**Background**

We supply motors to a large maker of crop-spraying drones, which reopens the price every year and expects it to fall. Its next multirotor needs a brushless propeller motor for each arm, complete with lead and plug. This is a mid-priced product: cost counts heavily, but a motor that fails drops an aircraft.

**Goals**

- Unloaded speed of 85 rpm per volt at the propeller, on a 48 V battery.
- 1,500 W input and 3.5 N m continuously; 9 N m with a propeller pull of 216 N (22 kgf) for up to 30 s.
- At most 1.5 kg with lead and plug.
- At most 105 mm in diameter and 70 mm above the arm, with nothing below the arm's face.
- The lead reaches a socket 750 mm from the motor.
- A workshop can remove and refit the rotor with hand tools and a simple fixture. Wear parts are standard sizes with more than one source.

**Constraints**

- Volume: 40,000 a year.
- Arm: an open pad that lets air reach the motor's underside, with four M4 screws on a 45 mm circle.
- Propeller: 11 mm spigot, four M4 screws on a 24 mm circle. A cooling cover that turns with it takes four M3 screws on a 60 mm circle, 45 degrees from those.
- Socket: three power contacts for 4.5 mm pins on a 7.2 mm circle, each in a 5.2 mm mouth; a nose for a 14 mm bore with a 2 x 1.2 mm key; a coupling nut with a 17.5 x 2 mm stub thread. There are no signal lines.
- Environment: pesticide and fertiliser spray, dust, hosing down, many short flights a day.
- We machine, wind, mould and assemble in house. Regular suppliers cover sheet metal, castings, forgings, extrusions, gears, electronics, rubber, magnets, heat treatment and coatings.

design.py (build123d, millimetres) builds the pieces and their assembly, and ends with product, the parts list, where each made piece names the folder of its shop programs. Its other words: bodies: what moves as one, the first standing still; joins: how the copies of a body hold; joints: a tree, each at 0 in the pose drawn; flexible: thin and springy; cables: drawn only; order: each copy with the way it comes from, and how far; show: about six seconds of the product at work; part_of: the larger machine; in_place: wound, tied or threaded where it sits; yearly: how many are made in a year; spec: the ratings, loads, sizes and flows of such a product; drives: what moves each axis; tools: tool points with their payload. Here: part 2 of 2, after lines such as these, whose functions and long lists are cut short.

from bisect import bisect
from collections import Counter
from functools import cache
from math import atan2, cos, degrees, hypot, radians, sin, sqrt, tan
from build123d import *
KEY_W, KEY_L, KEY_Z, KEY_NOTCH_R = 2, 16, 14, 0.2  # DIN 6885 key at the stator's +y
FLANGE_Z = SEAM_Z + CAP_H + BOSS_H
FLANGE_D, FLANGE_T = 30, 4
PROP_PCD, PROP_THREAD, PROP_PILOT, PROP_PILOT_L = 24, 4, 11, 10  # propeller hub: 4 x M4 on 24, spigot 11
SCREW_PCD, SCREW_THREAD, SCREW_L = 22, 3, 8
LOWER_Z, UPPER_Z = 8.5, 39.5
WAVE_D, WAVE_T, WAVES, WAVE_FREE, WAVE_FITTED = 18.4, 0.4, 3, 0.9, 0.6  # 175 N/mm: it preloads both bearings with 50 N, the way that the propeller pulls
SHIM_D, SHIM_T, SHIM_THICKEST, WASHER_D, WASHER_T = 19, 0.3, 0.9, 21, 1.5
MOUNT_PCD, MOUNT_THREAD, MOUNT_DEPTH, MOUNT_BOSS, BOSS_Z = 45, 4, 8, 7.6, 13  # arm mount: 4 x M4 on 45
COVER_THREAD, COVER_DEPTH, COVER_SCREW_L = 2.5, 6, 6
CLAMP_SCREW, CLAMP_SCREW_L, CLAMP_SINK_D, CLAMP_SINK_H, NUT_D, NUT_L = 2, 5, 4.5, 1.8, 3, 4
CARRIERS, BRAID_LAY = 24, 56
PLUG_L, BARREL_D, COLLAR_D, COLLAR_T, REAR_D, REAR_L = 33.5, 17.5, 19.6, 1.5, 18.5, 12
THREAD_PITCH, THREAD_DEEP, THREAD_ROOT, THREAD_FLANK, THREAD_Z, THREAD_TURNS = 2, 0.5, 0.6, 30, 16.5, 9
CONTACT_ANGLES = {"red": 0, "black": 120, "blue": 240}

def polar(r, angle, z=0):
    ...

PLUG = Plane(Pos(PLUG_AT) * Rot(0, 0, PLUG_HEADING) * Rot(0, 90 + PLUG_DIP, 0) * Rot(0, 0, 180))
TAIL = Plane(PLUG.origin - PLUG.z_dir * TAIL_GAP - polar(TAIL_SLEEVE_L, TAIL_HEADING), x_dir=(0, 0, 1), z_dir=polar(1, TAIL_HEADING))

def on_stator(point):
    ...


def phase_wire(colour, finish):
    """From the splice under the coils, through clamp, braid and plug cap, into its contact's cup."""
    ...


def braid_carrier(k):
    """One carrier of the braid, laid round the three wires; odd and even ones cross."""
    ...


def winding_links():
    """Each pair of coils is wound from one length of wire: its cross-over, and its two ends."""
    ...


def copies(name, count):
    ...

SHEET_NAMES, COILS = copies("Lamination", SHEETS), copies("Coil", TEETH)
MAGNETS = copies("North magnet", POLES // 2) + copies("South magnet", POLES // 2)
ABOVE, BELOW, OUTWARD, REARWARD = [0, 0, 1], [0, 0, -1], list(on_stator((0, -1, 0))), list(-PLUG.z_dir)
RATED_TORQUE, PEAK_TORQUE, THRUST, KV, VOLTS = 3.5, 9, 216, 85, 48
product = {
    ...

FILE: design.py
    "pieces": {
        "Base": {"folder": "base", "material": "aluminium A380", "finish": "#50534f paint"},
        "Lamination": {"folder": "lamination", "material": "electrical steel M270-35A", "finish": "steel"},
        "Core insulation": {"bought": "epoxy resin powder for slot insulation, class H, fused 0.2 thick", "material": "resin", "finish": "#6f9560 paint", "grams": 7},
        "Coil": {"folder": "coil", "material": "copper", "finish": "copper", "flexible": True},
        "Core key": {"bought": f"DIN 6885 A parallel key {KEY_W} x {KEY_W} x {KEY_L}", "material": "steel C45", "finish": "steel", "grams": 0.5},
        "Bearing outer ring": {"bought": "BEARING 6902"},
        "Bearing inner ring": {"bought": "BEARING 6902"},
        "Bottom cover": {"folder": "bottom_cover", "material": "aluminium 5052-H32", "finish": "black anodised"},
        "Cover screw": {"bought": f"ISO7380 M{COVER_THREAD}x{COVER_SCREW_L}"},
        "Lead clamp": {"folder": "lead_clamp", "material": "PA6-GF30 V0", "finish": "black plastic"},
        "Clamp insert": {"bought": f"INSERT M{CLAMP_SCREW}x{NUT_L}"},
        "Clamp screw": {"bought": f"ISO7045 M{CLAMP_SCREW}x{CLAMP_SCREW_L}"},
        "Phase joint": {"bought": "tinned copper parallel splice terminal 10 mm2, 4 x 4.6 x 5", "material": "copper", "finish": "tin", "grams": 0.2},
        "Joint potting": {"bought": "non-slump epoxy potting resin, class H", "material": "resin", "finish": "black plastic", "grams": 0.8},  # the coil ends are embedded in it
        "Motor sleeve": {"bought": "adhesive-lined heat-shrink tube 12.7/6.4", "material": "rubber", "finish": "#24272b rubber", "grams": 0.6},
        "Plug sleeve": {"bought": "adhesive-lined heat-shrink tube 12.7/6.4", "material": "rubber", "finish": "#24272b rubber", "grams": 0.3},
        "Plug shell": {"folder": "plug_shell", "material": "PA6-GF30 V0", "finish": "#26282d plastic",
                       "threads": [{"male": True, "d": BARREL_D, "pitch": THREAD_PITCH, "from": [0, 0, PLUG_L], "to": [0, 0, THREAD_Z]}]},
        "Plug cap": {"folder": "plug_cap", "material": "PA6-GF30 V0", "finish": "#26282d plastic"},
        "Plug insert": {"folder": "plug_insert", "material": "PA6-GF30 V0", "finish": "#26282d plastic"},
        "Plug potting": {"bought": "epoxy potting resin", "material": "resin", "finish": "black plastic", "grams": 1.2},
        "Contact": {"folder": "contact", "material": "copper", "finish": "gold"},  # tellurium copper C145
        "Plug seal": {"folder": "plug_seal", "material": "silicone", "finish": "#24272b rubber"},
        "Cap": {"folder": "cap", "material": "aluminium 6061-T6", "finish": "black anodised"},
        "Rotor ring": {"folder": "rotor_ring", "material": "mild steel S235", "finish": "#222429 paint"},
        "Magnet spacer": {"folder": "magnet_spacer", "material": "PA6-GF30", "finish": "black plastic"},
        "North magnet": {"bought": "NdFeB arc magnet N38SH 30 x 7.8 x 3, north inside, nickel-plated", "material": "NdFeB", "finish": "nickel", "grams": 5.1},
        "South magnet": {"bought": "NdFeB arc magnet N38SH 30 x 7.8 x 3, south inside, nickel-plated", "material": "NdFeB", "finish": "nickel", "grams": 5.1},
        "Balancing putty": {"bought": "epoxy balancing compound", "material": "epoxy", "finish": "blue plastic", "grams": 0.08},
        "Shaft": {"folder": "shaft", "material": "stainless steel 420", "finish": "stainless steel"},
        "Flange screw": {"bought": "DIN 7984 M3x8 low head socket screw 8.8 with locking patch", "material": "steel", "finish": "zinc steel", "grams": 0.7,
                         "threads": [{"male": True, "d": SCREW_THREAD, "pitch": 0.5, "from": [0, 0, 0], "to": [0, 0, -SCREW_L]}]},
        "Wave washer": {"bought": f"wave spring washer 15 x {WAVE_D} x {WAVE_T}, {WAVES} waves, free height {WAVE_FREE}", "material": "spring steel", "finish": "steel", "grams": 0.3, "flexible": True},
        "Shim": {"bought": f"shim washer 15 x {SHIM_D} x {SHIM_T}, or thicker to {SHIM_THICKEST} in steps of 0.1, chosen at assembly", "material": "spring steel", "finish": "steel", "grams": 0.25},
        "Thrust washer": {"bought": "DIN 988 S 15 x 21 support washer", "material": "spring steel", "finish": "steel", "grams": 2},
        "Circlip": {"bought": "DIN 471 circlip 15 x 1", "material": "spring steel", "finish": "blackened steel", "grams": 0.7, "flexible": True},
    },
    "bodies": {
        "stator": ["Base-1"],
        "rotor": ["Cap-1", "Rotor ring-1", "Magnet spacer-1", *MAGNETS, "Balancing putty-1", "Shaft-1", *copies("Flange screw", 4),
                  *copies("Bearing inner ring", 2), "Wave washer-1", "Shim-1", "Thrust washer-1", "Circlip-1"],
    },
    # The cover's and the clamp's screws are set with threadlocker.
    "joins": [
        *[[a, b, "glue"] for a, b in zip(SHEET_NAMES, SHEET_NAMES[1:])],  # baked bonding varnish
        *[[name, "Base-1", "glue"] for name in SHEET_NAMES[:-2]],  # retaining compound on the core seat
        ["Core insulation-1", SHEET_NAMES[-1], "glue"],  # fused on every sheet
        *[[name, "Core insulation-1", "glue"] for name in COILS],  # impregnating varnish, which also seals the bare tooth faces
        ["Core key-1", "Base-1", "glue"],
        *[[name, "Base-1", "press"] for name in copies("Bearing outer ring", 2)],  # pressed by the outer ring, wet with retaining compound
        *[[name, "Lead clamp-1", "press"] for name in copies("Clamp insert", 2)],  # knurled and set hot
        *[[name, "Joint potting-1", "glue"] for name in [*copies("Phase joint", 3), "Motor sleeve-1", "Lead clamp-1", "Base-1"]],
        *[[name, "Plug shell-1", "glue"] for name in ("Plug potting-1", "Plug cap-1")],
        *[["Plug seal-1", name, "snap"] for name in copies("Contact", 3)],
        ["Cap-1", "Rotor ring-1", "press"],  # pressed home wet with retaining compound
        *[[name, "Rotor ring-1", "glue"] for name in ["Magnet spacer-1", *MAGNETS]],  # speed presses the magnets home; the adhesive seals the bare bore
        *[[name, "Cap-1", "glue"] for name in MAGNETS],
        ["Balancing putty-1", "Cap-1", "glue"],
        ["Circlip-1", "Shaft-1", "snap"],
    ],
    "joints": [{"name": "rotor", "type": "hinge", "on": "stator", "moves": "rotor", "at": [0, 0, UPPER_Z], "axis": ABOVE}],
    "drives": [{"joint": "rotor", "by": ["Coil-1", "North magnet-1"], "rated": RATED_TORQUE, "peak": PEAK_TORQUE, "speed": KV * VOLTS * 6, "brake": False}],  # all coils and magnets drive
    "tools": [{"on": "Shaft-1", "at": [0, 0, FLANGE_Z + FLANGE_T], "payload_kg": 22}],  # the propeller's peak pull, not a mass on the flange
    # Supply: one three-phase rail from the aircraft's controller, a unit of its own: 48 V (12 to 60), 31 A rated, 80 A peak.
    # Each phase runs from its 4.5 mm contact (45 A, 90 A peak) through a 6 mm2 silicone wire to its potted splice, and on into two sides of the delta.
    # There is no brake, encoder, sensor or fan: the controller commutates by the back-EMF, and stops the rotor.
    "cables": [phase_wire("red", "#7a2129 rubber"), phase_wire("blue", "#27406e rubber"), phase_wire("black", "#1b1c1f rubber"),
               *winding_links(), *[braid_carrier(k) for k in range(CARRIERS)]],  # each carrier of the braid is one strand, and no conductor
    "order": [
        {"put": ["Base-1"]},
        {"put": ["Bearing outer ring-1", "Bearing inner ring-1"], "from": BELOW, "travel": 20},
        {"put": ["Bearing outer ring-2", "Bearing inner ring-2"], "from": ABOVE, "travel": 12},
        {"put": ["Core key-1"], "from": list(on_stator((0, 1, 0))), "travel": 25},
        {"group": "wound core", "steps": [
            {"put": SHEET_NAMES[:1]},
            *[{"put": [name], "from": ABOVE, "travel": 5} for name in SHEET_NAMES[1:]],
            {"put": ["Core insulation-1"], "in_place": "poured"},  # powder, fused on the hot stack
            *[{"put": [name], "in_place": "wound"} for name in COILS]]},
        {"group": "lead", "steps": [  # the splices are soldered in the open, with the wound core upside down, and then laid in the clamp's bays
            {"put": ["Lead clamp-1"]},
            {"put": copies("Clamp insert", 2), "from": BELOW, "travel": 8},
            {"put": ["Motor sleeve-1"], "from": BELOW, "travel": 10},
            {"put": copies("Phase joint", 3), "from": BELOW, "travel": 10},
            {"put": ["Joint potting-1"], "in_place": "poured"}]},
        {"put": ["@wound core", "@lead"], "from": ABOVE, "travel": 50},
        {"put": copies("Clamp screw", 2), "from": BELOW, "travel": 12},  # while the resin is wet
        {"group": "bell", "steps": [
            {"put": ["Rotor ring-1"]},
            {"put": ["Cap-1"], "from": ABOVE, "travel": 10},
            {"put": MAGNETS, "from": BELOW, "travel": 40},
            {"put": ["Magnet spacer-1"], "from": BELOW, "travel": 12},
            {"put": ["Shaft-1"], "from": ABOVE, "travel": 55},
            {"put": copies("Flange screw", 4), "from": ABOVE, "travel": 12},
            {"put": ["Balancing putty-1"], "from": BELOW, "travel": 45}]},
        {"put": ["Wave washer-1"], "from": ABOVE, "travel": 8},
        {"put": ["@bell"], "from": ABOVE, "travel": 50},
        {"put": ["Shim-1"], "from": BELOW, "travel": 12},
        {"put": ["Thrust washer-1"], "from": BELOW, "travel": 12},
        {"put": ["Circlip-1"], "from": BELOW, "travel": 12},
        {"put": ["Bottom cover-1"], "from": BELOW, "travel": 8},
        {"put": copies("Cover screw", 3), "from": BELOW, "travel": 12},
        {"put": ["Plug sleeve-1"], "from": list(TAIL.z_dir), "travel": 20},
        {"group": "pins", "steps": [  # the wires are threaded through the plug's cap, then soldered into the loose contacts
            {"put": ["Plug insert-1"]},
            *[{"put": [name], "from": list(PLUG.from_local_coords(polar(1, a)) - PLUG.origin), "travel": 8} for name, a in zip(copies("Contact", 3), CONTACT_ANGLES.values())]]},
        {"group": "plug", "steps": [
            {"put": ["Plug shell-1"]},
            {"put": ["@pins"], "from": REARWARD, "travel": 30},
            {"put": ["Plug seal-1"], "from": list(PLUG.z_dir), "travel": 18},
            {"put": ["Plug potting-1"], "in_place": "poured"},
            {"put": ["Plug cap-1"], "from": REARWARD, "travel": 15}]},
        {"put": ["@plug"], "from": list(PLUG.z_dir), "travel": 20},
    ],
    "show": [{"move": {"rotor": 200}, "seconds": 2}, {"move": {"rotor": 1220}, "seconds": 3, "steady": True}, {"move": {"rotor": 1440}, "seconds": 1.5}],
    "spec": {
        "grams": 1350,
        "volts": VOLTS, "watts": 1500,
        "loads": [{"on": "Shaft-1", "newtons": THRUST, "way": ABOVE, "at": [0, 0, FLANGE_Z + FLANGE_T]}, {"joint": "rotor", "newton_metres": PEAK_TORQUE}],
        "mates": [["Base-1", f"PCD {MOUNT_PCD}"], ["Cap-1", f"PCD {PROP_PCD}"]],
    },
}
